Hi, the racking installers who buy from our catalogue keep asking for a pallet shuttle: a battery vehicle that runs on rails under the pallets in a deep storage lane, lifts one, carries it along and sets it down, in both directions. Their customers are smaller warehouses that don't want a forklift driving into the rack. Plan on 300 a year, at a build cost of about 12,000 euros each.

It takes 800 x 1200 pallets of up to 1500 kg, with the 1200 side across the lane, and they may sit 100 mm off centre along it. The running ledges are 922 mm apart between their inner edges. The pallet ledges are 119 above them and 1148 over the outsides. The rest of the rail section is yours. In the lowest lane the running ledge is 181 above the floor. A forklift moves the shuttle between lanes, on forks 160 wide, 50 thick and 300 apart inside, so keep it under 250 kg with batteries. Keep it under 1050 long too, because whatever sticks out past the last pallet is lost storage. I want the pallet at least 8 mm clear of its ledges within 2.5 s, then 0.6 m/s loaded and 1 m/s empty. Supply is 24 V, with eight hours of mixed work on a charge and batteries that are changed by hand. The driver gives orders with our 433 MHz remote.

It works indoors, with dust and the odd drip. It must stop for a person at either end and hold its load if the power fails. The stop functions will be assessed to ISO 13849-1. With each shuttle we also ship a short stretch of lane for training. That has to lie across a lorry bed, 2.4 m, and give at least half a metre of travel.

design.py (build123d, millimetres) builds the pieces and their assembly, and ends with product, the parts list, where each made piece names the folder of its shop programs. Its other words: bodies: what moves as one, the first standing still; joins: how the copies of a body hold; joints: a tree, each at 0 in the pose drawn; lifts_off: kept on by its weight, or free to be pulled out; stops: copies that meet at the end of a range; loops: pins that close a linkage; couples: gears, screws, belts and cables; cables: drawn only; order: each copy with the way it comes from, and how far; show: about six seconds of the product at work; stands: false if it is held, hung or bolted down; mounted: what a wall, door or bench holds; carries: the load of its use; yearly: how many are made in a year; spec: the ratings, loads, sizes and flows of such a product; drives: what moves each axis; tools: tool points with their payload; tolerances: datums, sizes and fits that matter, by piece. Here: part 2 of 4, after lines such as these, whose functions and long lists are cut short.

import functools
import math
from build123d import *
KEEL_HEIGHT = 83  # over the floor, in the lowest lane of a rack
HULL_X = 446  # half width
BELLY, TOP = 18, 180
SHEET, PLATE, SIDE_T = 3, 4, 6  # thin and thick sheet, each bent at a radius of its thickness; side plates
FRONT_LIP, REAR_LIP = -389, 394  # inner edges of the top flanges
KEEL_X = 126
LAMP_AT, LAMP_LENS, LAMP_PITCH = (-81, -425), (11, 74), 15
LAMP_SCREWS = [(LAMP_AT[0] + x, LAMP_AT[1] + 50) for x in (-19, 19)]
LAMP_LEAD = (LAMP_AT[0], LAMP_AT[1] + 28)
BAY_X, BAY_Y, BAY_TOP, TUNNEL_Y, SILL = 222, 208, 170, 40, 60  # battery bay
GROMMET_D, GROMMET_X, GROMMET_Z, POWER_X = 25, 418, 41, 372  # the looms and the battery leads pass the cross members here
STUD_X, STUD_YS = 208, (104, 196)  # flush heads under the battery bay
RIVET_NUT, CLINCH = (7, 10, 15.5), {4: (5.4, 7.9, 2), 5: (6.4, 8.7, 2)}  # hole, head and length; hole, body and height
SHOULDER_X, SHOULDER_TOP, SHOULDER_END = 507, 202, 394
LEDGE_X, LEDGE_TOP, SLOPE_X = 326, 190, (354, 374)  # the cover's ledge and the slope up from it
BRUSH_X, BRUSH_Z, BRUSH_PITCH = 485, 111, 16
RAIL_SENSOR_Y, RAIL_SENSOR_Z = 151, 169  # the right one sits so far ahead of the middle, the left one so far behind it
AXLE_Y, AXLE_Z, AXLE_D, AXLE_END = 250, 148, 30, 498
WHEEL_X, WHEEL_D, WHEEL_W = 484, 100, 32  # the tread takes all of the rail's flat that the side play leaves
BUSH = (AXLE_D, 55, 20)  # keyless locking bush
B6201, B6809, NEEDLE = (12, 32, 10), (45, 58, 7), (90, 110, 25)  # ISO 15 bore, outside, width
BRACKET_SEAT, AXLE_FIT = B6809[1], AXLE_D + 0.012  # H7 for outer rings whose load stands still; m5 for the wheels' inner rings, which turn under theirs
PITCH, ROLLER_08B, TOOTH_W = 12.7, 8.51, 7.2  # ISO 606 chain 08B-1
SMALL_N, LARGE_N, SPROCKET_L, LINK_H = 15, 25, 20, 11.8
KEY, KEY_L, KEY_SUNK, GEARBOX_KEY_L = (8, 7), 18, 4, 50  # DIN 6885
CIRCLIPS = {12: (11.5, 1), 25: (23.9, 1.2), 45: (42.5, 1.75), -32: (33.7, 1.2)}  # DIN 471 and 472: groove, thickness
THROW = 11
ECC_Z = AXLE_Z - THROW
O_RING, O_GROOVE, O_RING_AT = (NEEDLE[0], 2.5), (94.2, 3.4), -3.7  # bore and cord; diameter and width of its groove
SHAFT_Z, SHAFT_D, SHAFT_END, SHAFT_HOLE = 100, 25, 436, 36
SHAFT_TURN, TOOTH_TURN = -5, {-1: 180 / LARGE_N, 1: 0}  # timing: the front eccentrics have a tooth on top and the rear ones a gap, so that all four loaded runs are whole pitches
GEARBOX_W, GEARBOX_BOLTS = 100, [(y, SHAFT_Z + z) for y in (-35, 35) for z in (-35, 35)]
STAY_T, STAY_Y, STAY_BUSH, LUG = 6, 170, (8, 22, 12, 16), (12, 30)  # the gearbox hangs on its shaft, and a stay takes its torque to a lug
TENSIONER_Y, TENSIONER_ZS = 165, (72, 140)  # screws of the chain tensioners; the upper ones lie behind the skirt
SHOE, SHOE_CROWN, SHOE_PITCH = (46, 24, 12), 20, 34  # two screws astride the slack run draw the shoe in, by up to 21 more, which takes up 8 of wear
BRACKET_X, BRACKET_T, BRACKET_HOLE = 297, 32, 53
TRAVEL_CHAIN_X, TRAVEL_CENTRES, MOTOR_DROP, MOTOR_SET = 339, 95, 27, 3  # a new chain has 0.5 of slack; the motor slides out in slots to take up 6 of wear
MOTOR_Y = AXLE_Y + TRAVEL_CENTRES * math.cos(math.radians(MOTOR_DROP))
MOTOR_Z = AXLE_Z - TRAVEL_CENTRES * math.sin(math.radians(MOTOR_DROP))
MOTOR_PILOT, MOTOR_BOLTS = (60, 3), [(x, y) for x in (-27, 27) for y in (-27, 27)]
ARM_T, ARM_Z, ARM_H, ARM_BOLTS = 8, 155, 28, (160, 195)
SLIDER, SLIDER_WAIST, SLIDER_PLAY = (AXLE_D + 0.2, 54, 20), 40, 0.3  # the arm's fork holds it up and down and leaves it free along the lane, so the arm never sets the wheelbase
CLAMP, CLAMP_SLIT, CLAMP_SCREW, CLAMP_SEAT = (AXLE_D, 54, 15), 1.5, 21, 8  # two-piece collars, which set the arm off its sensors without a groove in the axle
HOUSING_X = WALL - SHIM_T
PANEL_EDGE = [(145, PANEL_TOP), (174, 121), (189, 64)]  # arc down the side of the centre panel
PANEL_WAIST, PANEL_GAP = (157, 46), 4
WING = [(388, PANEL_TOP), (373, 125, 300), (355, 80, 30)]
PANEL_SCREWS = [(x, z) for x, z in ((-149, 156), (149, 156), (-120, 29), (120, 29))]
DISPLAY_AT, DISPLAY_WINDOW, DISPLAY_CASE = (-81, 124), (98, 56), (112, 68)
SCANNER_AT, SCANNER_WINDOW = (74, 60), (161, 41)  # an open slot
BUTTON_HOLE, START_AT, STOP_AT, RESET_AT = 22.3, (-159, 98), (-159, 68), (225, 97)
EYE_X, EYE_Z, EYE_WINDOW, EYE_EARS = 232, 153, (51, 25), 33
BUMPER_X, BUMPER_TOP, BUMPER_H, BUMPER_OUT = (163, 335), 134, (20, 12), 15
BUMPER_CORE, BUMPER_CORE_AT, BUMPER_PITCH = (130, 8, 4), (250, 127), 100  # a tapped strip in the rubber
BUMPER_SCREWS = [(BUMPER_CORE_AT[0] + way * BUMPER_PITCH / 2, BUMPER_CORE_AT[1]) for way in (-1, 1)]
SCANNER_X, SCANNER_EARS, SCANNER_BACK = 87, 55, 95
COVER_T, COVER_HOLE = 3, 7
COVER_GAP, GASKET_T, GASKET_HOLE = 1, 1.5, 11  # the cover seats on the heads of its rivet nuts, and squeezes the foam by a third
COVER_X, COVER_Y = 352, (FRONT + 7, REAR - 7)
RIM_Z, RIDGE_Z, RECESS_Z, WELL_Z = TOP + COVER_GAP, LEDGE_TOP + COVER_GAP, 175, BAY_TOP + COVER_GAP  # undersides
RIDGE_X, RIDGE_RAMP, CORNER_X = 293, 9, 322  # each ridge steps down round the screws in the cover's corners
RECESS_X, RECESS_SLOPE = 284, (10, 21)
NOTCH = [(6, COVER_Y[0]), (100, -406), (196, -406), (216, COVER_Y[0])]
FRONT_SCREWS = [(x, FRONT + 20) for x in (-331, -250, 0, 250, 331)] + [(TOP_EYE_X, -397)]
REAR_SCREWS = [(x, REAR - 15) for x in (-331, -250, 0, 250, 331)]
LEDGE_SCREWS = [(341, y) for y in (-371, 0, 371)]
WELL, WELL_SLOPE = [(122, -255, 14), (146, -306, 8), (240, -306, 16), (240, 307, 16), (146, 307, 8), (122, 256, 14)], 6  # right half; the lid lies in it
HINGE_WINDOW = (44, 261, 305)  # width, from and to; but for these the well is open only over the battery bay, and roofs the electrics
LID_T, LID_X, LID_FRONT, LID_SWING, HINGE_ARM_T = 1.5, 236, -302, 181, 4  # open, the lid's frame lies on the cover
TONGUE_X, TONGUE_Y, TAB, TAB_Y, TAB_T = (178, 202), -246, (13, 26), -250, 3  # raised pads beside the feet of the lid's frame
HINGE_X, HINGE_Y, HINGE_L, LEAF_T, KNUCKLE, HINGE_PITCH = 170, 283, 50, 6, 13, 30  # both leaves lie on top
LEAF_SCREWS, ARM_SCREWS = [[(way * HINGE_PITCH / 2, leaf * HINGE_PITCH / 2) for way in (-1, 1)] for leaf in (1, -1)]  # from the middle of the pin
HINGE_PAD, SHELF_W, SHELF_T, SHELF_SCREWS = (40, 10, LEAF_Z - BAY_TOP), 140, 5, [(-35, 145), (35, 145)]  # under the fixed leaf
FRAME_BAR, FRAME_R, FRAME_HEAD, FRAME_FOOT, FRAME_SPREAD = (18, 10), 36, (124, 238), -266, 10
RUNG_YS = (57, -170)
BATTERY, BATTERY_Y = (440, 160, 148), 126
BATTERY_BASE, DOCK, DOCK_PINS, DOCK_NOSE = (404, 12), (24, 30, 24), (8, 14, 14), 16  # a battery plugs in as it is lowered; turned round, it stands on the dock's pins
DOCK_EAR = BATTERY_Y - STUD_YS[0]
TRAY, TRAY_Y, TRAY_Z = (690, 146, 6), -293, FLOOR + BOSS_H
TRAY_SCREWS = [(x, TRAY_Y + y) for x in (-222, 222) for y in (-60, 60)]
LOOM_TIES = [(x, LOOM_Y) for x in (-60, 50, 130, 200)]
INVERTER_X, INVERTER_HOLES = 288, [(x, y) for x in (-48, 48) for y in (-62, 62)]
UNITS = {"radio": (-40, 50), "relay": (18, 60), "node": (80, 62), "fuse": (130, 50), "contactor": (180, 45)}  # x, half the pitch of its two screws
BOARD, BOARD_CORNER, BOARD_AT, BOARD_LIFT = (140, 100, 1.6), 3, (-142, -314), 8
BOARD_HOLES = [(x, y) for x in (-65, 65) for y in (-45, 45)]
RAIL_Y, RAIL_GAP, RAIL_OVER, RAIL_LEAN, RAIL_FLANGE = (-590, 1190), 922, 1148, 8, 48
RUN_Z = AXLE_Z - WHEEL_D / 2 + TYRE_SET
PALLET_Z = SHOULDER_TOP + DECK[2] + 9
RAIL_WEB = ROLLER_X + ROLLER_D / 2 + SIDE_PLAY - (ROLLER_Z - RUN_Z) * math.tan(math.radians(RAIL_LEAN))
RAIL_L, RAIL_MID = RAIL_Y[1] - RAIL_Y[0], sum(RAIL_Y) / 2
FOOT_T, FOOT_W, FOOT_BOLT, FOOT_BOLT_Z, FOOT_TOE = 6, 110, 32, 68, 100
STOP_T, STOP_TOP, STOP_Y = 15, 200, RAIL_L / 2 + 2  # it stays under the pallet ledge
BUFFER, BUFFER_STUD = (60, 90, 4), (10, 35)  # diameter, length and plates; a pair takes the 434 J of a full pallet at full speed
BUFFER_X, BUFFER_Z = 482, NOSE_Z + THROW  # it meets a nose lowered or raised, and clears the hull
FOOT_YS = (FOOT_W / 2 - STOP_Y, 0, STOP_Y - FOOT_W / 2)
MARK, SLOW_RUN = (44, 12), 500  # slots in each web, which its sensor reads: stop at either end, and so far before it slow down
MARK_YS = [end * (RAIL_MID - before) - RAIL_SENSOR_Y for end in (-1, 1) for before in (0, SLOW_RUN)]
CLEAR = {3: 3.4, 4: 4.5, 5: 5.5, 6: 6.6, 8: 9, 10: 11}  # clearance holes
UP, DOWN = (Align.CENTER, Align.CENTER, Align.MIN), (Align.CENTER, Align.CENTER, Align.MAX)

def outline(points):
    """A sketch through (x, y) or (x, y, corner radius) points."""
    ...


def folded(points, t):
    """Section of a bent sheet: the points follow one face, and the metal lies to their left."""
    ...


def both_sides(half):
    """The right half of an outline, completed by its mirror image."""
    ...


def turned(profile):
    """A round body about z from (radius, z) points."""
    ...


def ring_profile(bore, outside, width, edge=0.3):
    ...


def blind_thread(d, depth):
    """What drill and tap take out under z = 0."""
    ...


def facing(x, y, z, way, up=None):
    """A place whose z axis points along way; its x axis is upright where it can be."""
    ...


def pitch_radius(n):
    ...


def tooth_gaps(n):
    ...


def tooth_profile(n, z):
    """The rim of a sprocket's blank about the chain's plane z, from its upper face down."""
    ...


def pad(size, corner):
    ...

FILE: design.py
BRACKET_BOSS, BRACKET_PLATE = 34, 50
BRACKET_MOTOR = (MOTOR_Y - AXLE_Y, MOTOR_Z - AXLE_Z)
BRACKET_SCREWS = [(BRACKET_MOTOR[0] + y, BRACKET_MOTOR[1] + z) for y, z in MOTOR_BOLTS]
BRACKET_LUG = [(y - AXLE_Y, ARM_Z - AXLE_Z) for y in ARM_BOLTS]
MOTOR_SCREW_SINK, MOTOR_SCREW_POCKET, MOTOR_REGISTER, MOTOR_HOLE, LUG_THREAD = 9, 13, MOTOR_PILOT[0] + 0.1, 40, 20


def bracket_outline():
    """About the rear axle: x along the lane, y up."""
    with BuildSketch() as sketch:
        Circle(BRACKET_BOSS)
        with Locations(BRACKET_MOTOR):
            Circle(BRACKET_PLATE)
        lean = math.degrees(math.acos((BRACKET_BOSS - BRACKET_PLATE) / TRAVEL_CENTRES))
        ways = [Vector(1, 0).rotate(Axis.Z, turn - MOTOR_DROP) for turn in (-lean, lean)]
        Polygon(*[tuple(p)[:2] for p in (ways[0] * BRACKET_BOSS, Vector(BRACKET_MOTOR) + ways[0] * BRACKET_PLATE, Vector(BRACKET_MOTOR) + ways[1] * BRACKET_PLATE, ways[1] * BRACKET_BOSS)], align=None)
        with Locations((BRACKET_LUG[0][0] / 2, BRACKET_LUG[0][1])):
            SlotCenterToCenter(-BRACKET_LUG[0][0], ARM_H)
        fillet([v for v in sketch.vertices() if -BRACKET_BOSS < v.X < -20 and abs(abs(v.Y - BRACKET_LUG[0][1]) - ARM_H / 2) < 0.01], 12)
    return sketch.sketch


def motor_slots(places, width):
    """From these places outward, along the line of the chain's centres."""
    with BuildSketch() as slots:
        with Locations(*[Pos(*place) * Rot(0, 0, -MOTOR_DROP) * Pos(MOTOR_SET / 2, 0) for place in places]):
            SlotCenterToCenter(MOTOR_SET, width)
    return slots.sketch


def make_motor_bracket():
    with BuildPart() as bracket:
        extrude(bracket_outline(), amount=BRACKET_T, dir=(0, 0, 1))
        with Locations(facing(0, 0, 0, (0, 0, -1)), Pos(0, 0, BRACKET_T)):
            CounterBoreHole(BRACKET_HOLE / 2, BRACKET_SEAT / 2, B6809[2])
            Cone(BRACKET_SEAT / 2, BRACKET_SEAT / 2 + 0.4, 0.4, align=DOWN, mode=Mode.SUBTRACT)
        with Locations(BRACKET_MOTOR):
            Hole(MOTOR_HOLE / 2)
        for places, width, low, depth in (([BRACKET_MOTOR], MOTOR_REGISTER, 0, MOTOR_PILOT[1] + 1), (BRACKET_SCREWS, CLEAR[6], 0, BRACKET_T),
                                          (BRACKET_SCREWS, MOTOR_SCREW_POCKET, BRACKET_T - MOTOR_SCREW_SINK, MOTOR_SCREW_SINK)):
            with BuildSketch(Plane.XY.offset(low)):
                add(motor_slots(places, width))
            extrude(amount=depth, mode=Mode.SUBTRACT)
        with Locations(*[(x, y, BRACKET_T) for x, y in BRACKET_LUG]):
            add(blind_thread(8, LUG_THREAD), mode=Mode.SUBTRACT)
    return bracket.part


def make_torque_arm():
    gap, prong = (SLIDER_WAIST + SLIDER_PLAY) / 2, SLIDER_WAIST / 2 + 10
    tip, throat, back = -AXLE_Y - 24, SLIDER[1] / 2 + 3 - AXLE_Y, ARM_BOLTS[1] + 13
    low, high = ARM_Z - ARM_H / 2, ARM_Z + ARM_H / 2
    with BuildPart() as arm:
        with BuildSketch(Plane.YZ):
            add(outline([(tip, AXLE_Z - prong, 3), (throat + 4, AXLE_Z - prong, 10), (throat + 25, low, 10), (back, low, 4), (back, high, 4), (throat + 15, high, 10), (throat + 4, AXLE_Z + prong, 10),
                         (tip, AXLE_Z + prong, 3), (tip, AXLE_Z + gap, 2), (throat, AXLE_Z + gap, 5), (throat, AXLE_Z - gap, 5), (tip, AXLE_Z - gap, 2)]))
            with Locations(*[(y, ARM_Z) for y in ARM_BOLTS]):
                Circle(CLEAR[8] / 2, mode=Mode.SUBTRACT)
        extrude(amount=ARM_T)
    return arm.part


SLIDER_LEAD = 0.8


def make_arm_slider():
    """About the axle; x is up."""
    r, big, half = [size / 2 for size in SLIDER]
    with BuildPart() as slider:
        add(turned([(r + SLIDER_LEAD, half), (big, half), (big, -half), (r + SLIDER_LEAD, -half), (r, SLIDER_LEAD - half), (r, half - SLIDER_LEAD)]))
        with GridLocations(SLIDER_WAIST + big, 0, 2, 1):
            Box(big, SLIDER[1], ARM_T + SLIDER_PLAY, mode=Mode.SUBTRACT)
    return slider.part


# ---------------------------------------------------------------- end panels (x across, y up, z outward from the wall)

def make_centre_panel():
    left = lambda p: (-p[0], p[1])
    foot, lobe = (KEEL_X, BELLY + 1), (SCANNER_AT[0] + SCANNER_WINDOW[0] / 2 + 12, 30)  # the lobe frames the scanner's window
    with BuildPart() as panel:
        with BuildSketch() as sketch:
            with BuildLine():
                ThreePointArc(*PANEL_EDGE)
                Polyline(PANEL_EDGE[2], (lobe[0], 53), lobe, (KEEL_X + 11, lobe[1]), foot, (KEEL_X, 0), (-KEEL_X, 0), left(foot))
                ThreePointArc(left(foot), left(PANEL_WAIST), left(PANEL_EDGE[2]))
                ThreePointArc(*map(left, PANEL_EDGE))
                Line(left(PANEL_EDGE[0]), PANEL_EDGE[0])
            make_face()
            fillet(sketch.vertices().sort_by_distance((*lobe, 0))[0], 12)
            fillet(sketch.vertices().group_by(Axis.Y)[0], SHEET)
            with Locations(DISPLAY_AT):
                RectangleRounded(*DISPLAY_WINDOW, 2, mode=Mode.SUBTRACT)
            with Locations(SCANNER_AT):
                RectangleRounded(*SCANNER_WINDOW, 2, mode=Mode.SUBTRACT)
            with Locations(START_AT, STOP_AT):
                Circle(BUTTON_HOLE / 2, mode=Mode.SUBTRACT)
            with Locations(*PANEL_SCREWS):
                Circle(CLEAR[4] / 2, mode=Mode.SUBTRACT)
        extrude(amount=SHEET)
    return panel.part


def wing_panel(side):
    edge = [(side * (x + PANEL_GAP), z) for x, z in PANEL_EDGE]
    with BuildPart() as wing:
        with BuildSketch() as sketch:
            with BuildLine():
                ThreePointArc(*edge)
                Polyline(edge[0], *[(side * p[0], p[1]) for p in WING], edge[2])
            make_face()
            for x, z, r in WING[1:]:
                fillet(sketch.vertices().sort_by_distance((side * x, z, 0))[0], r)
            with Locations((side * EYE_X, EYE_Z)):
                RectangleRounded(*EYE_WINDOW, 2, mode=Mode.SUBTRACT)
            with Locations(*[(side * x, z) for x, z in BUMPER_SCREWS]):
                Circle(CLEAR[4] / 2, mode=Mode.SUBTRACT)
            if side > 0:
                with Locations(RESET_AT):
                    Circle(BUTTON_HOLE / 2, mode=Mode.SUBTRACT)
        extrude(amount=SHEET)
    return wing.part


def make_left_wing_panel():
    return wing_panel(-1)


def make_right_wing_panel():
    return wing_panel(1)


def bumper(side):
    with BuildPart() as strip:
        with BuildSketch():
            add(outline([(side * x, z, 5) for x, z in ((BUMPER_X[0], BUMPER_TOP), (BUMPER_X[0], BUMPER_TOP - BUMPER_H[0]), (BUMPER_X[1], BUMPER_TOP - BUMPER_H[1]), (BUMPER_X[1], BUMPER_TOP))]))
        extrude(amount=BUMPER_OUT)
        fillet(strip.edges().group_by(Axis.Z)[-1], 4)
        with Locations((side * BUMPER_CORE_AT[0], BUMPER_CORE_AT[1])):
            Box(*BUMPER_CORE, align=UP, mode=Mode.SUBTRACT)
            with GridLocations(BUMPER_PITCH, 0, 2, 1):
                Cylinder(2, BUMPER_CORE[2] + 2, align=UP, mode=Mode.SUBTRACT)  # room for the screws' tips
    return strip.part


def make_left_bumper():
    return bumper(-1)


def make_right_bumper():
    return bumper(1)


def make_bumper_core():
    with BuildPart() as core:
        Box(*BUMPER_CORE, align=UP)
        with GridLocations(BUMPER_PITCH, 0, 2, 1):
            Hole(2)  # M4
    return core.part


# ---------------------------------------------------------------- cover and battery lid

def recess_outline(t, inward):
    """The edge of the cover's recess; inward runs from 0 at its rim to 1 at its floor."""
    dx, dy = RECESS_SLOPE[0] * inward + 0.3 * t, RECESS_SLOPE[1] * inward + 0.15 * t
    half = [(0, -394 + 1.1 * dy, 45 - dy), (92 - 0.2 * dy, -350 + dy, 35 + dy), (RECESS_X - dx, -350 + dy, 22 - dx), (RECESS_X - dx, 352 - dy, 30 - dx),
            (108 + 0.35 * dy, 352 - dy, 55 - dy), (58 + 0.35 * dy, 305 - dy, 35 + dy)]
    return outline(both_sides(half))


def well_outline(t, inward):
    """The edge of the lid's well, likewise."""
    with BuildSketch() as well:
        add(outline(both_sides(WELL)))
        offset(amount=WELL_SLOPE * (1 - inward) + 0.4 * (COVER_T - t))
    return well.sketch


def ridge_outline(t, upward):
    """The edge of the right ridge; upward runs from 0 at its foot to 1 at its top."""
    wide, long = 0.6 * t - 7 * upward, 0.55 * t - RIDGE_RAMP * upward
    inner, corner, step = RIDGE_X + 1 - wide, CORNER_X + wide, SHOULDER_END + RIDGE_RAMP + long
    front, rear, r = COVER_Y[0] + 2 - long, COVER_Y[1] - 2 + long, 11 + wide
    return outline([(COVER_X + 20, -step), (COVER_X + 20, step), (corner, step, 4 - wide), (corner, rear, r), (inner, rear, r), (inner, front, r), (corner, front, r), (corner, -step, 4 - wide)])


def cover_relief(t):
    """All that lies under the cover's underside (t = 0), or under its upper face (t = its thickness)."""
    base, edge, rim = WELL_Z - 10, COVER_X + 20, RIM_Z + t
    with BuildPart() as relief:
        with BuildSketch(Plane.XY.offset(rim)):  # the ridges that lie on the shoulders' ledges
            add(ridge_outline(t, 0))
        with BuildSketch(Plane.XY.offset(RIDGE_Z + t)):
            add(ridge_outline(t, 1))
        loft(ruled=True)
        fillet(relief.edges().group_by(Axis.Z)[-1].filter_by(lambda e: e.center().X < edge - 1), 3 + t)
        mirror(about=Plane.YZ)
        with Locations((0, sum(COVER_Y) / 2, base)):
            Box(2 * edge + 10, COVER_Y[1] - COVER_Y[0] + 40, rim - base, align=UP)
        for hollow, high, low, blend in ((recess_outline, rim, RECESS_Z + t, 5), (well_outline, RECESS_Z + t, WELL_Z + t, 3)):
            mouth = hollow(t, 0)
            with BuildSketch(Plane.XY.offset(high)):
                add(mouth)
            with BuildSketch(Plane.XY.offset(low)):
                add(hollow(t, 1))
            loft(ruled=True, mode=Mode.SUBTRACT)
            for z, radius in ((high, blend + t), (low, blend + COVER_T - t)):
                fillet(relief.edges().filter_by_position(Axis.Z, z - 0.01, z + 0.01).filter_by(lambda e: mouth.distance_to(e @ 0.5 - Vector(0, 0, z)) < 0.01), radius)
    return relief.part


COVER_SCREWS = [(x, y, RIM_Z) for x, y in FRONT_SCREWS + REAR_SCREWS] + [(side * x, y, RIDGE_Z) for side in (1, -1) for x, y in LEDGE_SCREWS]


def cover_outline():
    (front, rear), x = COVER_Y, COVER_X
    return outline([(-x, front, 8), *[(*p, 8) for p in NOTCH], (x, front, 8), (x, rear, 8), (-x, rear, 8)])


def cover_openings():
    """Over the battery bay, and for each hinge's pad and nuts."""
    width, front, rear = HINGE_WINDOW
    with BuildSketch() as openings:
        RectangleRounded(2 * BAY_X, 2 * BAY_Y, 6)
        with Locations(*[(side * HINGE_X, (front + rear) / 2) for side in (1, -1)]):
            RectangleRounded(width, rear - front, 4)
    return openings.sketch


def make_cover():
    with BuildPart() as cover:
        add(cover_relief(COVER_T))
        add(cover_relief(0), mode=Mode.SUBTRACT)
        with BuildSketch(Plane.XY.offset(WELL_Z)):
            add(cover_outline())
            add(cover_openings(), mode=Mode.SUBTRACT)
            with Locations(*[p[:2] for p in COVER_SCREWS]):
                Circle(COVER_HOLE / 2, mode=Mode.SUBTRACT)  # room for the plastic to move
        extrude(amount=30, mode=Mode.INTERSECT)
    return cover.part


def gasket(points, holes):
    with BuildPart() as strip:
        with BuildSketch():
            add(outline(points))
            with Locations(*holes):
                Circle(GASKET_HOLE / 2, mode=Mode.SUBTRACT)
        extrude(amount=GASKET_T)
    return strip.part


def make_front_gasket():
    front, inner = COVER_Y[0], COVER_Y[0] + 24
    return gasket([(-COVER_X, front, 8), *NOTCH, (COVER_X, front, 8), (COVER_X, inner), (NOTCH[3][0] + 10, inner), (NOTCH[2][0] + 12, FRONT_LIP), (NOTCH[1][0] - 6, FRONT_LIP),
                   (NOTCH[0][0], inner), (-COVER_X, inner)], FRONT_SCREWS)


def make_rear_gasket():
    return gasket([(-COVER_X, COVER_Y[1] - 22), (COVER_X, COVER_Y[1] - 22), (COVER_X, COVER_Y[1], 8), (-COVER_X, COVER_Y[1], 8)], REAR_SCREWS)


SIDE_GASKET = [(LEDGE_X + 4, -SHOULDER_END + 4), (COVER_X, -SHOULDER_END + 4), (COVER_X, SHOULDER_END - 4), (LEDGE_X + 4, SHOULDER_END - 4)]


def make_side_gasket():
    return gasket(SIDE_GASKET, LEDGE_SCREWS)


BAY_GASKET_W = 8


def make_bay_gasket():
    """It lies on the bay's walls and on the hinge shelves, round the cover's openings."""
    x, y, ear, rear = BAY_X + BAY_GASKET_W, BAY_Y + BAY_GASKET_W, HINGE_WINDOW[0] / 2 + BAY_GASKET_W, HINGE_WINDOW[2] + BAY_GASKET_W
    with BuildPart() as strip:
        with BuildSketch():
            add(outline(both_sides([(x, -y, 8), (x, y, 8), (HINGE_X + ear, y, 4), (HINGE_X + ear, rear, 8), (HINGE_X - ear, rear, 8), (HINGE_X - ear, y, 4)])))
            add(cover_openings(), mode=Mode.SUBTRACT)
        extrude(amount=GASKET_T)
    return strip.part


SHELF_Y = BAY_Y + PLATE
SHELF_SECTION = [(HINGE_WINDOW[2] + BAY_GASKET_W, BAY_TOP), (SHELF_Y, BAY_TOP), (SHELF_Y, SHELF_SCREWS[0][1] - 15)]

def make_hinge_shelf():
    """It carries a hinge from the rear cross member, and shuts the cover's window from below."""
    with BuildPart() as shelf:
        with BuildSketch(Plane.YZ):
            add(folded(SHELF_SECTION, SHELF_T))
        extrude(amount=SHELF_W / 2, both=True)
        with Locations(*[facing(x, SHELF_Y, z, (0, -1, 0)) for x, z in SHELF_SCREWS]):
            Hole(2.5, SHELF_T)  # M5
    return shelf.part


def make_hinge_pad():
    with BuildPart() as block:
        Box(*HINGE_PAD, align=DOWN)
        with Locations(*[(x, 0) for x, _ in LEAF_SCREWS]):
            Hole(2.5)  # M5
    return block.part


def leg_x(y):
    """The middle of the frame's right leg."""
    return FRAME_HEAD[0] + (FRAME_HEAD[1] - y) * math.tan(math.radians(FRAME_SPREAD))


def leg_inside(y):
    return leg_x(y) - FRAME_BAR[0] / 2 / math.cos(math.radians(FRAME_SPREAD))


def make_battery_lid():
    leaf = HINGE_Y - 23
    with BuildPart() as lid:
        with BuildSketch():
            add(outline(both_sides([(125, -251, 17), (149, LID_FRONT, 5), (LID_X, LID_FRONT, 12), (LID_X, leaf, 3), (132, leaf, 3), (125, 250, 10)])))
            for side in (-1, 1):
                for rung in RUNG_YS:
                    low, high = rung + FRAME_BAR[0] / 2 + 5, rung + 123
                    add(outline([(side * x, y, 5) for x, y in ((50, low), (leg_inside(low) - 5, low), (leg_inside(high) - 5, high), (50, high))]), mode=Mode.SUBTRACT)
            with Locations((0, -37)), GridLocations(430, 120, 2, 3):
                Circle(3, mode=Mode.SUBTRACT)  # vents
        extrude(amount=LID_T)
    return lid.part


HOOP = both_sides([(leg_x(FRAME_FOOT), FRAME_FOOT), FRAME_HEAD])


def make_frame_hoop():
    with BuildPart() as hoop:
        with BuildLine() as path:
            FilletPolyline(*HOOP, radius=FRAME_R)
        with BuildSketch(Plane(path.line @ 0, x_dir=(path.line % 0).cross(Vector(0, 0, 1)), z_dir=path.line % 0)):
            RectangleRounded(*FRAME_BAR, 1.5)
        sweep()
    return hoop.part


def rung(y):
    low, high = y - FRAME_BAR[0] / 2, y + FRAME_BAR[0] / 2
    with BuildPart() as bar:
        with BuildSketch(Plane.YZ):
            with Locations((y, 0)):
                RectangleRounded(*FRAME_BAR, 1.5)
        extrude(amount=leg_x(y), both=True)
        with BuildSketch():
            add(outline(both_sides([(leg_inside(low - 1), low - 1), (leg_inside(high + 1), high + 1)])))
        extrude(amount=FRAME_BAR[1], both=True, mode=Mode.INTERSECT)
    return bar.part


def make_short_rung():
    return rung(RUNG_YS[0])


def make_long_rung():
    return rung(RUNG_YS[1])


def make_lid_tongue():
    """The right one; it runs from the frame's leg to the lid's front edge."""
    (inner, outer), knee = TONGUE_X, FRAME_FOOT - 8
    with BuildPart() as tongue:
        with BuildSketch():
            add(outline([(inner, LID_FRONT + 1, 1), (outer, LID_FRONT + 1, 1), (outer, knee), (leg_inside(TONGUE_Y) - 1, TONGUE_Y, 1), (inner, TONGUE_Y - 12, 20)]))
        extrude(amount=TAB_T / 2, both=True)
    return tongue.part


def make_lid_tab():
    return pad((*TAB, TAB_T), 2)


def make_hinge_arm():
    back = HINGE_Y - 5
    with BuildPart() as arm:
        with BuildSketch():
            add(outline([(140, back, 5), (140, 225, 7), (192, 225, 10), (192, 105, 21), (LID_X - 1, 105, 21), (LID_X - 1, back, 20)]))
            with Locations(*[(HINGE_X + x, HINGE_Y + y) for x, y in ARM_SCREWS]):
                Circle(CLINCH[5][0] / 2, mode=Mode.SUBTRACT)
        extrude(amount=HINGE_ARM_T / 2, both=True)
    return arm.part


# ---------------------------------------------------------------- electrics

UNIT_SCREWS = [(side * INVERTER_X + x, TRAY_Y + y) for side in (1, -1) for x, y in INVERTER_HOLES] + [(x, TRAY_Y + way * half) for x, half in UNITS.values() for way in (-1, 1)]
BOARD_SCREWS = [(BOARD_AT[0] + x, BOARD_AT[1] + y) for x, y in BOARD_HOLES]


def make_electrics_tray():
    with BuildPart() as tray:
        with BuildSketch():
            with Locations((0, TRAY_Y)):
                RectangleRounded(TRAY[0], TRAY[1], 6)
            for d, places in ((CLEAR[5], TRAY_SCREWS + LOOM_TIES), (5, UNIT_SCREWS), (3, BOARD_SCREWS)):  # clearance, M5, M3
                with Locations(*places):
                    Circle(d / 2, mode=Mode.SUBTRACT)
        extrude(amount=TRAY[2])
    return tray.part


def make_control_board():
    with BuildPart() as board:
        with BuildSketch():
            RectangleRounded(BOARD[0], BOARD[1], BOARD_CORNER)
            with Locations(*BOARD_HOLES):
                Circle(1.6, mode=Mode.SUBTRACT)
        extrude(amount=BOARD[2])
    return board.part


# ---------------------------------------------------------------- lane

RAIL_SECTION = [(RAIL_OVER / 2, PALLET_Z), (RAIL_WEB + (PALLET_Z - RUN_Z) * math.tan(math.radians(RAIL_LEAN)), PALLET_Z), (RAIL_WEB, RUN_Z), (RAIL_GAP / 2, RUN_Z), (RAIL_GAP / 2, RUN_Z - RAIL_FLANGE)]
FOOT_X = RAIL_GAP / 2 + PLATE
FOOT_SECTION = [(FOOT_X, RUN_Z - 2 * PLATE - 2), (FOOT_X, -KEEL_HEIGHT), (FOOT_X + FOOT_TOE, -KEEL_HEIGHT)]
FOOT_BOLTS = [(FOOT_X, way * FOOT_BOLT, FOOT_BOLT_Z) for way in (-1, 1)]
WEB_FACE = Plane((RAIL_WEB, 0, RUN_Z), x_dir=(0, 1, 0), z_dir=Vector(1, 0, 0).rotate(Axis.Y, RAIL_LEAN))
MARK_AT = (RAIL_SENSOR_Z + THROW - RUN_Z) / math.cos(math.radians(RAIL_LEAN))  # up the web


def make_rail():
    with BuildPart() as rail:
        with BuildSketch(Plane.XZ):
            add(folded(RAIL_SECTION, PLATE))
        extrude(amount=RAIL_L / 2, both=True)
        with Locations(*[facing(RAIL_GAP / 2, y + way * FOOT_BOLT, FOOT_BOLT_Z, (-1, 0, 0)) for y in FOOT_YS for way in (-1, 1)]):
            Hole(CLEAR[8] / 2, PLATE)
        with BuildSketch(WEB_FACE), Locations(*[(y, MARK_AT) for y in MARK_YS]):
            SlotOverall(*MARK, rotation=90)
        extrude(amount=PLATE, mode=Mode.SUBTRACT)
    return rail.part


def make_rail_foot():
    with BuildPart() as foot:
        with BuildSketch(Plane.XZ):
            add(folded(FOOT_SECTION, FOOT_T))
        extrude(amount=FOOT_W / 2, both=True)
        with Locations(*[facing(*bolt, (-1, 0, 0)) for bolt in FOOT_BOLTS]):
            Hole(CLEAR[8] / 2, FOOT_T)
        with Locations(*[(FOOT_X + FOOT_TOE - 22, way * FOOT_BOLT, FOOT_T - KEEL_HEIGHT) for way in (-1, 1)]):
            Hole(6.5, FOOT_T)  # floor anchors
    return foot.part


def make_rail_gusset():
    """It bears the running ledge and the web."""
    back, low, under, high = FOOT_X + FOOT_T, FOOT_T - KEEL_HEIGHT, RUN_Z - PLATE, PALLET_Z - 3 * PLATE
    web = lambda z: RAIL_WEB + PLATE / math.cos(math.radians(RAIL_LEAN)) + (z - RUN_Z) * math.tan(math.radians(RAIL_LEAN))
    with BuildPart() as gusset:
        with BuildSketch(Plane.XZ):
            add(outline([(back, low + 8), (back + 8, low), (FOOT_X + FOOT_TOE, low), (FOOT_X + FOOT_TOE, under), (web(high) + 20, high, 5), (web(high), high), (web(under), under, 3), (back, under)]))
        extrude(amount=FOOT_T / 2, both=True)
    return gusset.part


def make_end_stop():
    """It shuts a rail's end, and is welded to the edge of the foot there."""
    inner, outer = BUFFER_X - BUFFER[0] / 2, RAIL_OVER / 2
    with BuildPart() as stop:
        with BuildSketch(Plane.XZ):
            add(outline([(inner, -KEEL_HEIGHT), (outer, -KEEL_HEIGHT), (outer, STOP_TOP, 15), (inner, STOP_TOP, 15)]))
            with Locations((BUFFER_X, BUFFER_Z)):
                Circle(CLEAR[10] / 2, mode=Mode.SUBTRACT)
        extrude(amount=STOP_T / 2, both=True)
    return stop.part


# ---------------------------------------------------------------- standard parts

HEADS = {"ISO4762": {3: (5.5, 3, 2.5), 4: (7, 4, 3), 5: (8.5, 5, 4), 6: (10, 6, 5), 8: (13, 8, 6)},  # across, high, key
         "ISO7380": {4: (7.6, 2.2, 2.5), 5: (9.5, 2.75, 3), 6: (10.5, 3.3, 4), 8: (14, 4.4, 5)},
         "ISO10642": {3: (6.72, 0, 2), 4: (8.96, 0, 2.5), 5: (11.2, 0, 3), 8: (17.92, 0, 5)}, "ISO4026": {6: (6, 0, 3)}}


@functools.cache
def make_screw(standard, d, length):
    (across, high, key), r = HEADS[standard][d], d / 2
    shank = [(0, -length), (r - 0.1 * d, -length), (r, 0.1 * d - length)]
    with BuildPart() as screw:
        with BuildSketch(Plane.XZ):
            with BuildLine():
                if standard == "ISO7380":
                    Polyline((0.2 * across, high), (0, high), *shank, (r, 0), (across / 2, 0), (across / 2, 0.15 * high))
                    RadiusArc((across / 2, 0.15 * high), (0.2 * across, high), -0.5 * across)
                elif standard == "ISO4762":
                    Polyline(*shank, (r, 0), (across / 2, 0), (across / 2, 0.9 * high), (across / 2 - 0.1 * high, high), (0, high), close=True)
                else:
                    Polyline(*shank, *[(r, r - across / 2)] * (across > d), (across / 2, 0), (0, 0), close=True)
            make_face()
        revolve(axis=Axis.Z)
        with BuildSketch(Plane.XY.offset(high)):
            RegularPolygon(key / 2, 6, major_radius=False)
        extrude(amount=-min(0.55 * d, 0.7 * high or d), mode=Mode.SUBTRACT)
    return screw.part


def make_nut(d, flats, high):
    with BuildPart() as nut:
        with BuildSketch():
            RegularPolygon(flats / 2, 6, major_radius=False)
        extrude(amount=high)
        add(turned([(d / 2, 0), (flats / 2, 0), (0.6 * flats, 0.06 * flats), (0.6 * flats, high - 0.06 * flats), (flats / 2, high), (d / 2, high)]), mode=Mode.INTERSECT)
    return nut.part


M6_FLATS, M6_HEAD, M6_NUT = 10, 4, 5.2


def make_hex_screw(length):
    """M6."""
    with BuildPart() as screw:
        add(make_nut(6, M6_FLATS, M6_HEAD))
        add(turned([(0, -length), (2.4, -length), (3, 0.6 - length), (3, M6_HEAD), (0, M6_HEAD)]))
    return screw.part


LOCK_NUTS = {5: (8, 4.7, 6.2), 6: (10, 5.2, 7), 8: (13, 6.8, 9.2), 10: (16, 8.4, 11.4)}  # across flats, height of the hexagon and of the whole


def make_lock_nut(d):
    flats, body, high = LOCK_NUTS[d]
    with BuildPart() as nut:
        add(make_nut(d, flats, body))
        add(turned([(d / 2, body), (0.47 * flats, body), (0.47 * flats, high - 0.07 * flats), (0.4 * flats, high), (d / 2, high)]))
    return nut.part


def make_dome_nut():
    with BuildPart() as nut:
        add(make_nut(5, 8, 4))
        add(turned([(2.5, 4), (3.8, 4), (3.8, 10, 3.6), (0, 10), (0, 6), (2.5, 6)]))
    return nut.part


def make_stud(length, flange=0):
    """M5; its head or its flange stands on z = 0."""
    foot = [(flange / 2, 0), (flange / 2, 1), (2.5, 1)] if flange else [(2.5, 0)]
    return turned([(0, 0), *foot, (2.5, length - 0.6), (1.9, length), (0, length)])


TIE_MOUNT, TIE_THREAD = (15, 10, 14), 10.5


def make_tie_mount():
    with BuildPart() as mount:
        add(pad(TIE_MOUNT, 2))
        Cylinder(2.5, TIE_THREAD, align=UP, mode=Mode.SUBTRACT)
        Cylinder(3.5, 1.2, align=UP, mode=Mode.SUBTRACT)
        with Locations((0, 0, TIE_MOUNT[2] - 1.8)):
            Box(TIE_MOUNT[0], 5, 1.4, mode=Mode.SUBTRACT)  # the tie passes here
    return mount.part


def make_clinch_nut(d):
    shank, across, high = CLINCH[d]
    return turned([(d / 2, -0.9), (shank / 2, -0.9), (shank / 2, 0), (across / 2, 0), (across / 2, high), (d / 2, high)])


RIVET_NUT_THREAD = 5.5


def make_rivet_nut():
    """Its neck fills the hole; the collar that it folds into behind the sheet is left out."""
    (hole, head, length), neck = RIVET_NUT, 2.8
    end = COVER_GAP - length
    return turned([(neck, COVER_GAP), (head / 2, COVER_GAP), (head / 2, 0), (hole / 2, 0), (hole / 2, end + 0.4), (hole / 2 - 0.4, end), (2.5, end), (2.5, end + RIVET_NUT_THREAD), (neck, end + RIVET_NUT_THREAD)])


def make_sleeve(bore, outside, length):
    return turned([(bore / 2, 0), (outside / 2, 0), (outside / 2, length), (bore / 2, length)])


def make_inner_ring(size):
    return turned(ring_profile(size[0], size[0] + 0.32 * (size[1] - size[0]), size[2]))


def make_outer_ring(size):
    return turned(ring_profile(size[0] + 0.32 * (size[1] - size[0]) + 0.6, size[1], size[2]))


NEEDLE_D, NEEDLE_RIB = 4, 2.5


def make_needle_ring():
    with BuildPart() as ring:
        add(turned(ring_profile(NEEDLE[0] + 2, NEEDLE[1], NEEDLE[2], 0.6)))
        with Locations((0, 0, NEEDLE_RIB)):
            Cylinder(NEEDLE[0] / 2 + NEEDLE_D, NEEDLE[2] - 2 * NEEDLE_RIB, align=UP, mode=Mode.SUBTRACT)
    return ring.part


def make_needle_cage():
    middle, room = (NEEDLE[0] + NEEDLE_D) / 2, NEEDLE[2] - 2 * NEEDLE_RIB
    with BuildPart() as cage:
        with Locations((0, 0, NEEDLE[2] / 2)):
            Cylinder(middle + 1, room - 0.2)
            Cylinder(middle - 0.8, room, mode=Mode.SUBTRACT)
            with PolarLocations(middle, 40):
                Cylinder(NEEDLE_D / 2 - 0.01, room - 2)
    return cage.part


def make_o_ring():
    with BuildPart() as ring:
        Torus(sum(O_RING) / 2, O_RING[1] / 2)
    return ring.part


def make_lip_seal(size):
    """The air side lies on z = 0."""
    r, big, w = size[0] / 2, size[1] / 2, size[2]
    return turned([(big - 0.3, 0), (big, 0.1 * w), (big, 0.9 * w), (big - 0.3, w), (big - 1.2, w), (big - 1.2, 0.3 * w), (r + 1.8, 0.3 * w), (r + 1.8, 0.9 * w), (r + 1, 0.9 * w),
                   (r, 0.75 * w), (r, 0.65 * w), (r + 1, 0)])


CIRCLIP_RINGS = {12: (1.8, 3.3), 25: (3, 4.4), 45: (4.7, 6.7), -32: (3.2, 5.4)}  # width, lugs


def make_circlip(size):
    """As it sits in its groove; a negative size is for a bore."""
    (d, t), (width, lug), out = CIRCLIPS[size], CIRCLIP_RINGS[size], math.copysign(1, size)
    with BuildPart() as ring:
        with BuildSketch():
            Circle(max(d / 2, d / 2 + out * width))
            Circle(min(d / 2, d / 2 + out * width), mode=Mode.SUBTRACT)
            with Locations(*[Rot(0, 0, way * math.degrees((2 + lug / 2) / (d / 2))) * Pos(0, -d / 2 - out * (lug / 2 + 0.1)) for way in (-1, 1)]):
                Circle(lug / 2 - 0.1)
                Circle(0.2 * lug, mode=Mode.SUBTRACT)
            Rectangle(3, d, align=(Align.CENTER, Align.MAX), mode=Mode.SUBTRACT)
        extrude(amount=t)
    return ring.part


def make_key(length):
    with BuildPart() as key:
        with BuildSketch():
            SlotOverall(length, KEY[0])
        extrude(amount=KEY[1])
    return key.part


def clamp_half(way):
    """Of a collar about x: the upper half (1) or the lower (-1)."""
    with BuildPart() as half:
        with Locations(facing(-CLAMP[2] / 2, 0, 0, (1, 0, 0))):
            add(turned(ring_profile(AXLE_FIT - 0.02, *CLAMP[1:], 0.5)))
        split(bisect_by=Plane.XY.offset(way * CLAMP_SLIT / 2), keep=Keep.TOP if way > 0 else Keep.BOTTOM)
        with GridLocations(0, 2 * CLAMP_SCREW, 1, 2):
            Cylinder((CLEAR[6] if way > 0 else 6) / 2, CLAMP[1], mode=Mode.SUBTRACT)
            with Locations((0, 0, CLAMP_SEAT)):
                Cylinder(5.25, CLAMP[1], align=UP, mode=Mode.SUBTRACT)
    return half.part


def make_collar_cap():
    return clamp_half(1)


def make_collar_base():
    return clamp_half(-1)


def make_stay_bush():
    """Rubber between two steel sleeves; the inner one is the longer."""
    r, big, outer, inner = STAY_BUSH[0] / 2 + 0.1, STAY_BUSH[1] / 2 + 0.025, STAY_BUSH[2] / 2, STAY_BUSH[3] / 2
    half = [(r, inner), (r + 2, inner), (r + 2, outer - 1), (big - 1.5, outer - 1), (big - 1.5, outer), (big - 0.4, outer), (big, outer - 0.8)]
    return turned(half + [(x, -z) for x, z in reversed(half)])


def make_buffer_foot():
    (d, length), r = BUFFER_STUD, BUFFER[0] / 2 - 0.3
    return turned([(r, 0), (r, BUFFER[2]), (0, BUFFER[2]), (0, -length), (0.38 * d, -length), (d / 2, 0.12 * d - length), (d / 2, 0)])


def make_buffer_face():
    r, back = BUFFER[0] / 2 - 0.3, BUFFER[1] - BUFFER[2]
    return turned([(0, back), (r, back), (r, BUFFER[1], 1), (0, BUFFER[1])])


def make_buffer_rubber():
    r, low, high = BUFFER[0] / 2, BUFFER[2], BUFFER[1] - BUFFER[2]
    return turned([(0, low), (r, low), (r, high), (0, high)])


def make_locking_bush():
    with BuildPart() as bush:
        add(turned(ring_profile(BUSH[0] - 0.06, BUSH[1] + 0.04, BUSH[2], 0.5)))  # as its cones have drawn it tight
        with Locations((0, 0, BUSH[2])), PolarLocations((BUSH[0] + BUSH[1]) / 4, 10):
            add(make_screw("ISO4762", 6, 12))
    return bush.part


HUB_D, SET_SCREW_AT = 45, 11
KEY_TOP = KEY[1] - KEY_SUNK  # over the shaft's crown


def hub_bore(bore, length):
    """A bore with its keyway toward +x."""
    with BuildPart() as hole:
        Cylinder(bore / 2, length)
        Box(bore / 2 + KEY_TOP + 0.3, KEY[0], length, align=(Align.MIN, Align.CENTER, Align.CENTER))
    return hole.part


def make_sprocket():
    end = SPROCKET_L - TOOTH_W / 2
    with BuildPart() as sprocket:
        add(turned([(0, end), (HUB_D / 2, end), (HUB_D / 2, TOOTH_W / 2), *tooth_profile(SMALL_N, 0), (0, -TOOTH_W / 2)]))
        extrude(tooth_gaps(SMALL_N), amount=TOOTH_W / 2, both=True, mode=Mode.SUBTRACT)
        add(hub_bore(SHAFT_D, 2 * SPROCKET_L), mode=Mode.SUBTRACT)
        with Locations(facing(HUB_D / 2 + 1, 0, SET_SCREW_AT, (1, 0, 0))):
            Hole(3, HUB_D / 2)  # M6
    return sprocket.part


SHOE_WRAP = 7  # degrees that a shoe adds to the wrap of the large sprocket


def chain_runs(wheels, shoe=0):
    """Anticlockwise round two sprockets (centre, teeth, angle of a gap): the seated pins of each, then the corners of the run that leaves it. A shoe at x = shoe bends the first run in."""
    seated = []
    for ((centre, n, phase), (other, m, _)), more in ((wheels, 0), (wheels[::-1], SHOE_WRAP if shoe else 0)):
        away = Vector(centre) - Vector(other)
        reach = 90 + math.degrees(math.asin((pitch_radius(n) - pitch_radius(m)) / away.length)) + 180 / n
        heading = math.degrees(math.atan2(away.Y, away.X))
        turns = sorted((phase + k * 360 / n - heading + 180) % 360 - 180 for k in range(n))
        seated.append([Vector(centre) + Vector(pitch_radius(n), 0).rotate(Axis.Z, heading + turn) for turn in turns if -reach - more < turn < reach])
    runs = [[wrap[-1], other[0]] for wrap, other in (seated, seated[::-1])]
    if shoe:
        start, span = runs[0][0], runs[0][1] - runs[0][0]
        near = PITCH * round((shoe - start.X) / span.X * span.length / PITCH)
        far = PITCH * math.ceil(span.length / PITCH) - near
        bend = math.degrees(math.acos((near ** 2 + span.length ** 2 - far ** 2) / (2 * near * span.length)))
        runs[0].insert(1, start + span.normalized().rotate(Axis.Z, bend) * near)
    return list(zip(seated, runs))


def chain_pins(wheels, shoe=0):
    pins = []
    for wrap, run in chain_runs(wheels, shoe):
        pins += wrap[:-1]
        for a, b in zip(run, run[1:]):
            links = round((b - a).length / PITCH)
            pins += [a + (b - a) * (k / links) for k in range(links)]
    return pins


LIFT_CHAINS = {end: ([((0, 0), SMALL_N, 90 + SHAFT_TURN), ((end * AXLE_Y, ECC_Z - SHAFT_Z), LARGE_N, 90 + TOOTH_TURN[end])], end * TENSIONER_Y) for end in (1, -1)}
MOTOR_TURN = 180 / SMALL_N
TRAVEL_CHAIN = [((0, 0), SMALL_N, 90), (BRACKET_MOTOR, SMALL_N, 90 + MOTOR_TURN)]


def shoe_back(end):
    """The height of a shoe's back when its crown meets the slack run of a new chain: the rear ones from below, the front ones from above."""
    run = chain_runs(*LIFT_CHAINS[end])[0][1]
    slopes = [(a, (b - a).Y / (b - a).X) for a, b in zip(run, run[1:])]
    centre = min(end * (a.Y + slope * (end * TENSIONER_Y - a.X)) - (SHOE_CROWN + LINK_H / 2) * math.hypot(1, slope) for a, slope in slopes)
    return SHAFT_Z + end * (centre + SHOE_CROWN - SHOE[2])


def make_chain(wheels, shoe=0):
    pins, inside, over_inner, over_outer, over_pins = chain_pins(wheels, shoe), 7.75, 11.3, 14.5, 17
    links = list(zip(pins, pins[1:] + pins[:1]))
    with BuildPart() as chain:
        for plates, low, high in ((links[::2], inside, over_inner), (links[1::2], over_inner, over_outer)):
            with BuildSketch(Plane.XY.offset(low / 2), Plane.XY.offset(-high / 2)):
                for a, b in plates:
                    SlotCenterPoint((a + b) / 2, b, LINK_H)
            extrude(amount=(high - low) / 2)
        for d, length in ((ROLLER_08B, inside), (4.45, over_pins)):
            with BuildSketch(), Locations(*pins):
                Circle(d / 2)
            extrude(amount=length / 2, both=True)
    return chain.part


def make_grommet():
    r, half = GROMMET_D / 2, PLATE / 2
    return turned([(r - 3, -half - 2.5, 1), (r + 1.5, -half - 2.5, 2), (r + 1.5, -half), (r, -half), (r, half), (r + 1.5, half), (r + 1.5, half + 2.5, 2), (r - 3, half + 2.5, 1)])


TRUNK_D, CLIP_DROP, CLIP_OFF, CLIP_LEG = 10, 15, 7.3, 1.6


def make_p_clip():
    with BuildPart() as clip:
        with BuildSketch():
            with Locations((7.5, 0)):
                Rectangle(CLIP_DROP + 7.5, 15, align=(Align.MAX, Align.CENTER))
            Circle(3.2, mode=Mode.SUBTRACT)
        extrude(amount=CLIP_LEG)
        with Locations(facing(-CLIP_DROP, 0, CLIP_OFF, (0, 1, 0))):
            Cylinder(CLIP_OFF - 0.1, 15)
            Cylinder(TRUNK_D / 2, 15, mode=Mode.SUBTRACT)
    return clip.part


TRAVEL_MOTOR_D, TRAVEL_MOTOR_L, TRAVEL_PLUG = 90, 309, (60, -74)  # the plug: off the axis, behind the flange
OUTPUT_END = TRAVEL_CHAIN_X - BRACKET_X - TOOTH_W / 2 + SPROCKET_L


def make_travel_motor():
    """Planetary gearbox, motor, brake and encoder behind a flange on z = 0."""
    r = TRAVEL_MOTOR_D / 2
    with BuildPart() as motor:
        add(turned([(SHAFT_D / 2 + 0.05, -25), (SHAFT_D / 2 + 0.05, MOTOR_PILOT[1]), (MOTOR_PILOT[0] / 2 - 0.5, MOTOR_PILOT[1]), (MOTOR_PILOT[0] / 2, MOTOR_PILOT[1] - 0.5), (MOTOR_PILOT[0] / 2, 0),
                    (r, 0, 1), (r, -88), (r - 3, -88), (r - 3, -98), (r, -98), (r, -235), (r - 3, -235), (r - 3, -280), (r - 13, -280), (r - 13, -TRAVEL_MOTOR_L, 4), (0, -TRAVEL_MOTOR_L), (0, -25)]))
        with Locations((0, -TRAVEL_PLUG[0] - 12, TRAVEL_PLUG[1])):
            Box(28, 36, 38, align=(Align.CENTER, Align.MIN, Align.MAX))
        with Locations(*MOTOR_BOLTS):
            Hole(3, 14)
    return motor.part


def make_travel_output():
    with BuildPart() as output:
        add(turned([(0, -24.9), (SHAFT_D / 2, -24.9), (SHAFT_D / 2, OUTPUT_END - 1), (SHAFT_D / 2 - 1, OUTPUT_END), (0, OUTPUT_END)]))
        with Locations(facing(SHAFT_D / 2 - KEY_SUNK, 0, OUTPUT_END - SPROCKET_L / 2, (1, 0, 0))):
            add(make_key(KEY_L))
    return output.part


LIFT_MOTOR_D, LIFT_MOTOR_END, LIFT_PLUG = 90, 203, (60, 120)  # the plug: off the motor's axis, from the shaft
HOLLOW_D, CROWN, GEARBOX_THREAD = 40, (100, 24), 18


def make_lift_motor():
    """Bevel gearbox with its mounting face on z = 0; motor, brake and encoder point along +y."""
    r, box = LIFT_MOTOR_D / 2, 120
    with BuildPart() as motor:
        with BuildSketch():
            RectangleRounded(box, box, 12)
        extrude(amount=-GEARBOX_W)
        with Locations(facing(0, 0, -GEARBOX_W / 2, (0, 1, 0))):
            add(turned([(0, box / 2), (r, box / 2), (r, 160), (r - 3, 160), (r - 3, 188), (r - 12, 188), (r - 12, LIFT_MOTOR_END, 4), (0, LIFT_MOTOR_END)]))
        with Locations((0, LIFT_PLUG[1], -GEARBOX_W / 2 - LIFT_PLUG[0] - 12)):
            Box(28, 38, 36, align=(Align.CENTER, Align.MAX, Align.MIN))
        Hole(HOLLOW_D / 2 + 0.05)
        with Locations((0, 0, -GEARBOX_W / 2)):
            Cylinder(CROWN[0] / 2 + 1, CROWN[1] + 0.2, mode=Mode.SUBTRACT)
        with Locations(*[(z - SHAFT_Z, y) for y, z in GEARBOX_BOLTS]):
            Hole(4, GEARBOX_THREAD)
    return motor.part


def make_lift_output():
    with BuildPart() as output:
        Cylinder(HOLLOW_D / 2, GEARBOX_W)
        Cylinder(CROWN[0] / 2, CROWN[1])  # the bevel wheel
        add(hub_bore(SHAFT_D, GEARBOX_W), mode=Mode.SUBTRACT)
    return output.part


def make_battery():
    with BuildPart() as battery:
        Box(*BATTERY, align=UP)
        fillet(battery.edges().filter_by(Axis.Z), 8)
        chamfer(battery.edges().group_by(Axis.Z)[-1], 2)
        with BuildSketch(Plane.XY.offset(BATTERY[2])):  # finger wells on each side of the handle
            with GridLocations(0, 56, 1, 2):
                RectangleRounded(130, 32, 8)
        extrude(amount=-22, mode=Mode.SUBTRACT)
        with Locations(*[(way * (BATTERY[0] + BATTERY_BASE[0]) / 4, 0) for way in (-1, 1)]):  # its base drops between the pegs
            Box((BATTERY[0] - BATTERY_BASE[0]) / 2, BATTERY[1], BATTERY_BASE[1], align=UP, mode=Mode.SUBTRACT)
        with Locations((STUD_X, 0)):
            Box(DOCK[0] + 4, 2 * DOCK_EAR + 18, DOCK[2] + 1, align=UP, mode=Mode.SUBTRACT)
            with GridLocations(0, DOCK_PINS[2], 1, 2):
                Cylinder(DOCK_PINS[0] / 2, DOCK[2] + DOCK_PINS[1] + 1, align=UP, mode=Mode.SUBTRACT)
    return battery.part


DOCK_FLANGE = 3


def make_dock():
    """Its two pins float in their housing; its leads leave by the nose, toward +x."""
    (d, high, pitch), r = DOCK_PINS, DOCK_PINS[0] / 2
    with BuildPart() as dock:
        add(pad((DOCK[0], 2 * DOCK_EAR + 14, DOCK_FLANGE), 4))
        with Locations((DOCK_NOSE / 2, 0)):
            add(pad((DOCK[0] + DOCK_NOSE, DOCK[1], DOCK[2]), 2))
        with GridLocations(0, 2 * DOCK_EAR, 1, 2):
            Hole(CLEAR[5] / 2)
        with Locations((0, 0, DOCK[2])), GridLocations(0, pitch, 1, 2):
            add(turned([(0, 0), (r, 0), (r, high - d / 2), (r / 3, high), (0, high)]))
    return dock.part


UNIT_FOOT, TERMINAL_H = 4, 6
CASES = {"inverter": (76, 130, 34), "radio": (40, 84, 22), "relay": (23, 104, 43), "node": (50, 108, 25), "fuse": (30, 84, 24), "contactor": (50, 74, 18)}
TERMINALS = {"inverter": {"minus": (-20, -47), "minus on": (-20, -57), "plus": (20, -47), "plus on": (20, -57), "motor": (0, -25), "bus": (0, 5), "safe off": (20, 5)},
             "radio": {"bus": (0, -29)},
             "relay": {name: (11 * (k % 2) - 5.5, 14 * (k // 2) - 44) for k, name in enumerate(["rear loop", "coil", "board", "feedback", "lift off", "front loop", "spare", "travel off"])},
             "node": {name: (16 * (k % 3) - 16, 14 * (k // 3) - 46) for k, name in enumerate(
                 ["left eye", "scanner", "right eye", "display", "reset", "first pallet eye", "start", "stop", "second pallet eye", "loop", "bus", "spare"])},
             "fuse": {"in": (0, -35), "board": (0, -21), "out": (0, -7)},
             "contactor": {"coil": (-12, -30), "mirror": (12, -30)}}  # all ahead of the front axle, which comes down over the units' rear halves
CONTACTOR_CAN, CONTACTOR_STUDS = (42, 50), {"in": (-11, -7), "out": (11, -7)}


def make_unit(kind):
    """A cased unit on its foot plate, with its plugs on top."""
    holes = INVERTER_HOLES if kind == "inverter" else [(0, way * UNITS[kind][1]) for way in (-1, 1)]
    width, length, high = CASES[kind]
    with BuildPart() as unit:
        with BuildSketch():
            RectangleRounded(max(width, 2 * holes[-1][0] + 14), 2 * holes[-1][1] + 14, 4)
            with Locations(*holes):
                Circle(CLEAR[5] / 2, mode=Mode.SUBTRACT)
        extrude(amount=UNIT_FOOT)
        with BuildSketch():
            RectangleRounded(width, length, 3)
        extrude(amount=high)
        with Locations(*[(x, y, high) for x, y in TERMINALS[kind].values()]):
            Cylinder(7 if kind == "inverter" else 5, TERMINAL_H, align=UP)
        if kind == "radio":
            with Locations((0, 31, high)):
                Cylinder(4, 36, align=UP)  # aerial
        if kind == "contactor":
            Cylinder(CONTACTOR_CAN[0] / 2, CONTACTOR_CAN[1], align=UP)
            with Locations(*[(x, y, CONTACTOR_CAN[1]) for x, y in CONTACTOR_STUDS.values()]):
                Cylinder(5, TERMINAL_H, align=UP)
    return unit.part


SCANNER_AXIS, SCANNER_TOP, SCANNER_PLUG = 54, 130, 80  # behind the wall, over the keel, behind the wall


def make_scanner():
    """Hood down, in the end's frame about its own middle."""
    low, high = SCANNER_AT[1] - 19, SCANNER_AT[1] + 21
    with BuildPart() as scanner:
        with Locations((0, SCANNER_AXIS, low)):
            add(turned([(0, 0), (40, 0, 3), (46, high - low), (0, high - low)]))
        with BuildSketch(Plane.XY.offset(high)):
            add(outline([(-47, 7, 35), (47, 7, 35), (47, SCANNER_BACK - 14, 3), (40, SCANNER_BACK + 8, 3), (-40, SCANNER_BACK + 8, 3), (-47, SCANNER_BACK - 14, 3)]))
        extrude(amount=SCANNER_TOP - high)
        with Locations((0, SCANNER_BACK, TRAY_Z)):
            Box(80, 16, high - TRAY_Z, align=UP)
            Box(2 * SCANNER_EARS + 16, 16, UNIT_FOOT, align=UP)
        with Locations(*[facing(side * 40, SCANNER_BACK, SCANNER_AT[1] + 8, (side, 0, 0)) for side in (-1, 1)]):
            add(make_screw("ISO4762", 6, 10))  # its bracket is levelled on these
        with Locations((-SCANNER_EARS, SCANNER_BACK, TRAY_Z + UNIT_FOOT), (SCANNER_EARS, SCANNER_BACK, TRAY_Z + UNIT_FOOT)):
            Hole(CLEAR[5] / 2, UNIT_FOOT)
        with Locations((0, SCANNER_PLUG, SCANNER_TOP)):
            Cylinder(6, TERMINAL_H, align=UP)
    return scanner.part


DISPLAY_DEPTH, DISPLAY_PLUG = 22, 41


def make_display():
    with BuildPart() as display:
        with BuildSketch():
            RectangleRounded(*DISPLAY_CASE, 3)
        extrude(amount=TERMINAL_H - DISPLAY_DEPTH)
        with BuildSketch():
            RectangleRounded(DISPLAY_WINDOW[0] - 1, DISPLAY_WINDOW[1] - 1, 2)
        extrude(amount=SHEET - 1)
        with Locations((DISPLAY_PLUG, 0)):
            Cylinder(5, DISPLAY_DEPTH, align=DOWN)
    return display.part


BUTTON_D, BUTTON_THREAD, BUTTON_DEPTH = 22, 16, 37

def make_button():
    r = BUTTON_D / 2
    with BuildPart() as button:
        add(turned([(0, 2.5), (8.5, 2.5, 0.25), (8.5, 1.6), (8.8, 1.6), (8.8, 2.2), (11.7, 2.2), (12.5, 1.4), (12.5, 0), (r, 0), (r, -BUTTON_THREAD), (r - 1, -BUTTON_THREAD), (r - 1, -30), (0, -30)]))
        with Locations((0, 0, -30)), GridLocations(5.5, 0, 3, 1):
            Box(0.5, 2.8, BUTTON_DEPTH - 30, align=DOWN)
    return button.part


EYE_BODY, EYE_EAR_T, EYE_LENS = (50, 20, 30), 8, (32, 14, 2.5)


def make_eye(hole):
    """A photoelectric sensor whose ears lie on z = 0."""
    with BuildPart() as eye:
        Box(*EYE_BODY, align=DOWN)
        with BuildSketch():
            SlotCenterToCenter(2 * EYE_EARS, 10)
        extrude(amount=-EYE_EAR_T)
        add(pad(EYE_LENS, 3))
        with Locations((-EYE_EARS, 0), (EYE_EARS, 0)):
            Hole(hole / 2, EYE_EAR_T)
    return eye.part


def make_barrel_sensor(length):
    """M12 x 1 all along; its face lies on z = 0."""
    return turned([(0, 0), (5.5, 0), (6, -0.5), (6, 4 - length), (4, 4 - length), (3, -length), (0, -length)])


LAMP_H, LAMP_GLAND = 11, 14


def make_lamp():
    """It stands on the keel's inner face, and its three lenses look down through it."""
    with BuildPart() as lamp:
        with BuildSketch():
            with Locations((0, 8)):
                RectangleRounded(52, 100, 4)
        extrude(amount=LAMP_H)
        with BuildSketch(), GridLocations(LAMP_PITCH, 0, 3, 1):
            RectangleRounded(*LAMP_LENS, 3)
        extrude(amount=-SHEET - 1)
        with Locations((0, LAMP_LEAD[1] - LAMP_AT[1], LAMP_H)):
            Cylinder(7.5, LAMP_GLAND, align=UP)
        with Locations(*[facing(x - LAMP_AT[0], y - LAMP_AT[1], 0, (0, 0, -1)) for x, y in LAMP_SCREWS]):
            Hole(1.5, 8)
    return lamp.part


BRUSH_T = 6


def make_brush():
    """A pad of bristles that sweeps the running ledge; x is up."""
    drop = BRUSH_Z - RUN_Z - 0.5
    with BuildPart() as brush:
        with BuildSketch():
            add(outline([(5, -15, 2), (5, 15, 2), (-drop, 15), (-drop, -15)]))
            with Locations((0, -BRUSH_PITCH / 2), (0, BRUSH_PITCH / 2)):
                Circle(CLEAR[4] / 2, mode=Mode.SUBTRACT)
            with Locations((-drop, 0)), GridLocations(0, 3, 1, 9):
                Rectangle(12, 0.6, mode=Mode.SUBTRACT)
        extrude(amount=BRUSH_T)
    return brush.part


HINGE_PIN, HINGE_SPLIT, LEAF_HOLE, LEAF_SINK = 6, 6, 5.3, 10.6
LEAF_HEAD = LEAF_T + (HEADS["ISO10642"][5][0] - LEAF_SINK) / 2  # the top of a screw that is seated in a leaf


def hinge_leaf(side, low, high):
    """Its back lies on z = 0 and it points along side * x; its barrel reaches from low to high along y."""
    inner = KNUCKLE / 2 + 0.3
    with BuildPart() as leaf:
        with Locations((side * (HINGE_L / 2 + inner) / 2, 0)):
            Box(HINGE_L / 2 - inner, HINGE_L, LEAF_T, align=UP)
        fillet(leaf.edges().filter_by(Axis.Z).sort_by(lambda e: side * e.center().X)[-2:], 3)
        chamfer(leaf.faces().sort_by(Axis.Z)[-1].edges().sort_by(lambda e: side * e.center().X)[1:], 0.6)
        with Locations((side * (inner + 0.1) / 2, (low + high) / 2)):
            Box(inner + 0.1, high - low, LEAF_T, align=UP)
        with Locations(facing(0, (low + high) / 2, KNUCKLE / 2, (0, 1, 0))):
            Cylinder(KNUCKLE / 2, high - low)
            Cylinder(HINGE_PIN / 2 + 0.02, high - low, mode=Mode.SUBTRACT)
        with Locations(*[(side * HINGE_PITCH / 2, way * HINGE_PITCH / 2, LEAF_T) for way in (-1, 1)]):
            CounterSinkHole(LEAF_HOLE / 2, LEAF_SINK / 2, counter_sink_angle=90)
    return leaf.part


def make_fixed_leaf():
    return hinge_leaf(-1, -HINGE_L / 2, HINGE_SPLIT)


def make_moving_leaf():
    return hinge_leaf(1, HINGE_SPLIT + 0.2, HINGE_L / 2)


def make_hinge_pin():
    with BuildPart() as pin, Locations(facing(0, 0, KNUCKLE / 2, (0, 1, 0))):
        Cylinder(HINGE_PIN / 2, HINGE_L - 1)
    return pin.part


# ---------------------------------------------------------------- places

CORNERS = [(side, end) for side in (1, -1) for end in (1, -1)]  # right rear, right front, left rear, left front
HUBS = [facing(side * HULL_X, end * AXLE_Y, ECC_Z, (side, 0, 0)) for side, end in CORNERS]
AXLE_ENDS = [hub * Pos(THROW, 0, 0) for hub in HUBS]
WHEELS = [place * Pos(0, 0, WHEEL_X - HULL_X) for place in AXLE_ENDS]
SHAFT, DRIVE_AXLE, IDLE_AXLE = [facing(0, y, z, (1, 0, 0)) for y, z in ((0, SHAFT_Z), (AXLE_Y, AXLE_Z), (-AXLE_Y, AXLE_Z))]
KEY_UP = (0, -math.sin(math.radians(SHAFT_TURN)), math.cos(math.radians(SHAFT_TURN)))
TIMED_SHAFT = SHAFT * Rot(0, 0, SHAFT_TURN)
SHAFT_ENDS = [facing(side * HOUSING_X, 0, SHAFT_Z, (side, 0, 0)) for side in (1, -1)]
